Subject: Straight router bit for 16 mm grooves

Hello,

We sell tools to joiners, shopfitters and keen amateurs. Many of them fit shelves and cabinet sides of 16 mm board, and want to cut the housing in one width with a hand-held router. Please design us a straight router bit for this, without a guide bearing, since they steer with a fence or rail.

The groove must be 16 mm wide, within 0.1 mm, with a flat floor, and up to 22 mm deep in several passes. Users often start in the middle of a board by easing down a slope of up to 3 degrees. Nobody needs to drill straight down. The work is MDF, chipboard, solid wood and plastics, so the edge must last in glue and grit. Our grinding service should be able to resharpen it a few times.

The routers have an 8 mm collet that needs at least 20 mm of shank in its grip. They turn clockwise seen from the motor, at up to 25,000 rpm. The bit may stand out no more than 40 mm from the collet, or it won't draw up inside the base. The user must be able to see how far to push it in.

Reckon with 200 N on one cutting edge, anywhere along it, when it meets a knot. The bit is fed by hand, so EN 847-1 applies, including its limit on how much an edge can bite. It will live in damp vans and collect resin.

We expect to sell 10,000 a year. It is a mid-priced tool: not a throwaway, but not a premium one either.

Kind regards

# The design

**What the cut asks for**

The groove fixes the cutting circle at 16 mm, and the collet fixes the shank at 8 mm. I make the edges 25 mm long for the 22 mm depth. The design speed is 27,500 rpm, a tenth above the fastest router, which gives π × 0.016 × 458 = 23 m/s at the edge.

Two loads matter. A knot puts 200 N on one edge; at the very corner this has the longest lever on the shank. The speed also pulls the cutting parts outward. On top of these, EN 847-1 allows a hand-fed edge to stand at most 1.1 mm beyond the body, so that a careless push cannot take a deep bite.

**Carbide only where it cuts**

The glue in MDF and chipboard soon dulls tool steel, so the edge is tungsten carbide. A bit of solid carbide would need about 64 g of it (4.35 cm³ at 14.8 g/cm³). Two tips need about 4 g, and that suits a mid-priced tool.

Screwed-on knives would make changing easy, but there is no room for the thread. Behind the middle of the seat, the steel is only 1.5 mm thick, three turns of an M3 screw. The tips are therefore silver-brazed to a steel body.

One edge would do the cutting, but at 4 m/min and 20,000 rpm it would take 0.2 mm a turn, and its lone flute would put the bit out of balance. Two edges half a turn apart take 0.1 mm each and balance by symmetry.

**A body that limits the bite**

The body is one piece of C45 steel: shank, neck and head. The head is 14.1 mm across, so the edges stand (16 − 14.1) / 2 = 0.95 mm proud. If the feed is too fast, the round steel ahead of each edge meets the wood and caps the bite.

Two square flutes leave a web of 7.2 mm between their floors. A straight floor, 3.6 mm from the axis, can't run on through the shoulder, because it would nick the shank, whose radius is 4 mm. From 13.5 mm behind the corners the floor therefore sweeps outward on a 40 mm radius. It leaves through the shoulder, 5.6 mm from the axis.

**Keeping the seat wide to the end**

The sweep brings a problem. If the tip's inner edge followed it, the seat behind the tip's rear end would be only 0.7 mm wide. Instead, a pocket 2 mm wide runs straight on under the sweep and ends in a 4 mm radius. The seat is then 2.4 mm wide along most of the tip and 1.9 mm at its end. A lip of steel stays in front of the tip's rear half and stops it from tilting out. The price is a small notch where the pocket breaks through the shoulder.

**The cutting angles**

The tip's face lies 2.07 mm behind the axis, which gives 15 degrees of rake. The flank falls away at 20 degrees, and a solid 55 degree wedge of carbide remains. The tip is 1.5 mm thick at its ground face. Its rear outer corner runs on a radius of 7.57 mm, 0.43 mm clear of the cut wall.

The front end has 10 degrees of relief and a 3 degree dish, so the outer corner leads and the groove's floor comes out flat.

**A nose that can go down a slope**

The tips do not reach the axis. Their inner ends sweep round a circle of 8.0 mm, and the wood inside it stays uncut until the bit moves along. On a 3 degree slope the bit sinks 8.0 × tan 3° = 0.42 mm while it crosses that circle. The steel nose starts 1 mm behind the corners and about 0.8 mm behind the tips' inner ends, so it stays clear.

A gash at 25 degrees opens each flute towards the middle of the nose and lets the end chips out. The steel behind it is relieved by 10 degrees.

The lands have no bevel at the front. One at 25 degrees would give the chips more room, but it would lower part of each land as far as 5.4 mm behind the corners, and there a hard push could bite too deep and kick the router back. Without it, only the gash cuts far into the lands. At the back of each land it reaches 3.6 × tan 25° + 8.1 × tan 9° / cos 25° = 3.1 mm into the steel, which itself starts 1 mm behind the corners. The lands are therefore whole from 4.1 mm.

**Shank and depth mark**

The shank is a plain cylinder of 7.99 mm, held by friction. A 1 mm chamfer leads it into the collet, and a 2 mm fillet joins it to the head. A line 24 mm from the end shows how far to push it in. It is lasered flush with the steel, so solvent can't wipe it off and it leaves no notch where the shank bends most. The size, the top speed of 25,000 rpm, the maker's name and MAN, for hand feed, are lasered on the shank too.

With the load at the corner, the lever to the mark is 33 mm. The plain shank sees 200 × 33 / 50.1 = 132 MPa, and normalised C45 yields at about 340 MPa. An engraved line would cost much of that margin. Cut 0.1 mm deep with a 0.4 mm root, it would leave 7.79 mm of steel and 200 × 33 / 46.4 = 142 MPa, which 1 + 2√(0.1/0.4) doubles at most, to about 285 MPa. That is more than the steel endures when it is bent both ways, about 280 MPa.

**Making 10,000 bodies and 20,000 tips**

The body is turned from bar a little larger than the head. The flutes, pockets and nose facets are then milled in one holding, with the blank indexed half a turn. This keeps the two seats opposite each other. It asks for square, open flutes, a pocket that ends in the radius of an 8 × 2 mm keyseat cutter, and a round root in the gash.

The tips are pressed flat from powder and sintered. At 20,000 a year the die is worth having. It asks for one outline, even thickness and no undercut. The blank is 1.8 mm thick, and grinding takes the face down to 1.5 mm. A heel 0.3 mm wide, next to the steel, stays unground, so the diamond wheel never touches the body.

The only bought materials that stay in the bit, besides bar and carbide powder, are silver braze and paint.

**Order of assembly**

1. Clean and flux the seats and tips.
2. Line each pocket with 0.1 mm braze foil and slide the tip in from the nose to the pocket's end.
3. Heat the head by induction to about 690 °C, then cool it slowly. Carbide shrinks less than steel, by about 0.1 mm over the tip's length, and fast cooling could crack it.
4. Blast the head, mask the shank and tips, then paint and bake. The black coat is meant to keep off rust and resin.
5. Grind the shank, then grind the tips' faces, flanks and ends while holding the bit by its shank.
6. Laser the depth mark and the lettering on the ground shank.

**Check against the brief**

- **Groove width, 16 mm within 0.1 mm:** 16.0 mm nominal, ground from the shank as datum. Run-out in a real collet is to be tested.
- **Flat floor:** to be tested in a trial cut.
- **Depth of 22 mm:** met, with 25 mm of edge.
- **3 degree slope:** met, 0.42 mm of sink against about 0.8 mm of clearance. The bit can't plunge straight down.
- **Collet grip of 20 mm:** met, 24 mm to the mark, or 23 mm without the chamfer.
- **Visible depth:** met, with an arc lasered on each side of the shank.
- **Standing out 40 mm at most:** met, 33 mm at the mark.
- **Clockwise rotation:** met, as the tips' faces lead when the bit turns clockwise seen from the shank.
- **25,000 rpm:** at 27,500 rpm each 2 g tip pulls outward with about 100 N, under 2 MPa on its seat. Balance is to be tested.
- **200 N in a knot:** met in the shank against yield, 132 MPa against 340 MPa. Fatigue from repeated knots and the braze are to be tested. Two edges striking in turn bend the shank both ways, and normalised C45 endures only about 280 MPa of that, about twice what the plain shank sees. The collet's mouth acts as a notch just there, and its effect has yet to be worked in. The force acts 2.9 mm outside the seat's middle, and if 5 mm of seat carries it alone, the inner edge sees about 100 MPa of tension. A sound joint bears about 150 MPa. The rear end has less seat and relies on the lip, whose strength must be worked out before release.
- **EN 847-1:** the bite limit is met from about 4.1 mm behind the corners, 0.95 mm against 1.1 mm. Nearer the nose the gash narrows each land, to just over half its width at 2 mm, so the bite in shallow passes is to be tested. There a hard push can still bite too deep and kick the router back. This stays open: the gash must be made smaller before release, to leave more of each land. Going without a bevel costs some chip room. The size, top speed, maker's name and MAN are lasered on the shank. The standard's other clauses are still to be checked.
- **Edge life:** to be tested in MDF.
- **Resharpening a few times:** missed for 16 mm grooves. Only the first light regrind stays within the tolerance, because the groove gets narrower. Taking 0.1 mm off the faces costs 0.08 mm of width; 0.3 mm costs 0.24 mm, which is outside the tolerance for 16 mm board. Would you accept new tips brazed into the old body instead of further regrinds?
- **Damp and resin:** to be tested. The head is painted, but the shank stays bare and needs a little oil in storage, wiped off before it goes into the collet.
- **Mid-range price:** not costed.

design.py (build123d, millimetres) builds the pieces and their assembly, and ends with product, the parts list, where each made piece names the folder of its shop programs. Its other words: bodies: what moves as one, the first standing still; joins: how the copies of a body hold; order: each copy with the way it comes from, and how far; stands: false if it is held, hung or bolted down; mounted: what a wall, door or bench holds; part_of: the larger machine; yearly: how many are made in a year; spec: the ratings, loads, sizes and flows of such a product.

FILE: design.py
"""Two-flute straight router bit, carbide tipped. The axis is X, with x = 0 at the tips' corners."""
from math import cos, radians, sin, tan

from build123d import *


CUT_D = 16
CUT_LEN = 25
LENGTH = 57
SIDES = [Rot(X=0), Rot(X=180)]  # two flutes

# Body
COLLET_D = 8  # the router's collet
SHANK_D = COLLET_D - 0.01  # plain shank, ground to 8 g6
SHANK_CHAMFER = 1
GROUND_LEN = 27.5
NECK_R = 2
HEAD_D = 14.1  # the lands limit the bite to 0.95; EN 847-1 allows 1.1 for hand feed
HEAD_CHAMFER = 0.3
NOSE_X = 1
SHOULDER_X = 26

# Tips, for a right-hand cut: the face lies behind the axis, which gives the rake
TIP_T = 1.5
BLANK_T = 1.8  # before the face is ground
HEEL_W = 0.3  # left unground along the flute's floor, so that the diamond wheel never meets steel
RAKE = 15
RELIEF = 20
END_RELIEF = 10
DISH = 3
WEDGE = 90 - RAKE - RELIEF
EDGE_Y = CUT_D / 2 * cos(radians(RAKE))
FACE_Z = CUT_D / 2 * sin(radians(RAKE))
TIP_END = Plane.YZ.rotated((0, -END_RELIEF, -DISH))

# Flutes
FLOOR_Y = 3.6
RUNOUT_X = 13.5
RUNOUT_R = 40
TIP_W = EDGE_Y - FLOOR_Y

# Pocket: runs straight on under the run-out, so that the seat backs the tip to its end
BRAZE = 0.1  # gap all round the tip's root
SEAT_Z = FACE_Z + TIP_T + BRAZE
LEDGE_Y = FLOOR_Y - BRAZE
POCKET_W = BLANK_T + 2 * BRAZE
POCKET_X = 23
POCKET_R = 4

# Gash: opens the flute to the middle of the nose, and stops level with the tip's face
GASH_SLOPE = 25  # to the end face
GASH_LEAN = 9
GASH_R = 0.8  # round root
GASH = Pos(NOSE_X, 0, -FACE_Z) * Rot(Z=GASH_SLOPE)

# Behind each gash the steel nose is relieved like the tip's end
NOSE_RELIEF_START = 2  # from the axis
NOSE_RELIEF = Pos(NOSE_X, 0, NOSE_RELIEF_START) * Rot(Y=END_RELIEF - 90)


def sweep_outline(floor, end, radius):
    """Runs straight along a floor from the nose to end, then sweeps outward in an arc."""
    with BuildSketch() as outline:
        with Locations((end, -floor)):
            Rectangle(2 * end, HEAD_D, align=Align.MAX)
            Circle(radius, align=(Align.CENTER, Align.MAX))
    return outline.sketch


def make_body():
    with BuildPart() as body:
        # Head, neck and shank
        with BuildSketch() as half:
            with Locations((NOSE_X, 0)):
                Rectangle(SHOULDER_X - NOSE_X, HEAD_D / 2, align=Align.MIN)
                Rectangle(LENGTH - NOSE_X, SHANK_D / 2, align=Align.MIN)
            fillet(half.vertices().sort_by_distance((SHOULDER_X, SHANK_D / 2))[0], NECK_R)
            chamfer(half.vertices().sort_by_distance((SHOULDER_X, HEAD_D / 2))[0], HEAD_CHAMFER)
            chamfer(half.vertices().sort_by_distance((LENGTH, SHANK_D / 2))[0], SHANK_CHAMFER)
        revolve(axis=Axis.X)

        for side in SIDES:
            # Flute
            with BuildSketch(Plane(side).offset(-SEAT_Z)):
                add(sweep_outline(FLOOR_Y, RUNOUT_X, RUNOUT_R))
            extrude(amount=HEAD_D, mode=Mode.SUBTRACT)

            # Pocket
            with BuildSketch(Plane(side).offset(-SEAT_Z)):
                add(sweep_outline(LEDGE_Y, POCKET_X, POCKET_R))
            extrude(amount=POCKET_W, mode=Mode.SUBTRACT)

            # Gash
            with BuildSketch(Plane(side * GASH * Rot(X=90))) as gash:
                Polygon((0, 0), (HEAD_D * tan(radians(GASH_LEAN)), HEAD_D), (-HEAD_D, HEAD_D), (-HEAD_D, 0), align=None)
                fillet(gash.vertices().sort_by_distance((0, 0))[0], GASH_R)
            extrude(amount=HEAD_D, both=True, mode=Mode.SUBTRACT)

            # Nose relief
            split(bisect_by=Plane(side * NOSE_RELIEF), keep=Keep.BOTTOM)
    return body.part


def tip_outline(stock=0):
    """A strip whose rear inner corner nests in the pocket's end; stock lies on the edge and the front."""
    with BuildSketch() as outline:
        with Locations((-stock, -stock)):
            Rectangle(CUT_LEN + stock, TIP_W + stock, align=Align.MIN)
        with Locations((0, EDGE_Y)):
            add(sweep_outline(FLOOR_Y, POCKET_X, POCKET_R - BRAZE), mode=Mode.INTERSECT)
    return outline.sketch


def make_tip():
    """Origin at the cutting corner; the face lies in XY and the edge runs along X."""
    with BuildPart() as tip:
        with BuildSketch(Plane.XY.offset(-TIP_T)):
            add(tip_outline())
        extrude(amount=BLANK_T)

        # Face, ground as far as the heel
        with BuildSketch():
            with Locations((0, EDGE_Y)):
                add(sweep_outline(FLOOR_Y + HEEL_W, RUNOUT_X, RUNOUT_R - HEEL_W))
        extrude(amount=BLANK_T, mode=Mode.SUBTRACT)

        split(bisect_by=Plane.XY.rotated((-WEDGE, 0, 0)))  # relieved flank
        split(bisect_by=TIP_END)  # relieved, dished end
    return tip.part


if __name__ == "__main__":
    body, tip = make_body(), make_tip()
    pose = Pos(Z=CUT_D / 2) * Rot(X=90 - RAKE)
    assembly = Compound(children=[
        pose * body,  # Body-1
        *[pose * side * Pos(0, -EDGE_Y, -FACE_Z) * tip for side in SIDES],  # Tip
    ])

product = {
    "name": "Straight router bit, carbide tipped, 16 x 25, 8 mm shank",
    "yearly": 10000,
    "pieces": {
        # Only head and neck are painted; the ground shank is masked and stays bright.
        # The depth mark, 24 mm from the shank's end, and the lettering are lasered flush and not drawn
        "Body": {"folder": "body", "material": "steel C45", "finish": "black paint"},
        "Tip": {"folder": "tip", "material": "tungsten carbide", "finish": "dark grey carbide"},
    },
    "bodies": {"bit": ["Body-1", "Tip-1", "Tip-2"]},
    # Hard solder: silver braze Ag 449 at 690 C, by torch or induction on the head only.
    # Foil sets the gap; film and fillets are not drawn
    "joins": [["Tip-1", "Body-1", "solder"], ["Tip-2", "Body-1", "solder"]],
    # Each tip slides in from the nose to the pocket's end, where the lip holds it for brazing
    "order": [
        {"put": ["Body-1"]},
        {"put": ["Tip-1"], "from": [-1, 0, 0], "travel": 30},
        {"put": ["Tip-2"], "from": [-1, 0, 0], "travel": 30},
    ],
    # The router's collet holds the shank and turns the whole bit, to 27,500 rpm; it has no joint here
    "stands": False,
    "mounted": ["Body-1"],
    "part_of": "hand router",
    "spec": {
        "size": [LENGTH, HEAD_D, CUT_D],
        "grams": 36,
        "mates": [["Body-1", "straight shank 8"]],
        # Peak cut in a knot, at either end of the edge
        "loads": [{"on": "Tip-1", "newtons": 200, "way": [0, 1, 0], "at": [x, 0, 0]} for x in (4, CUT_LEN - 2)],
    },
}
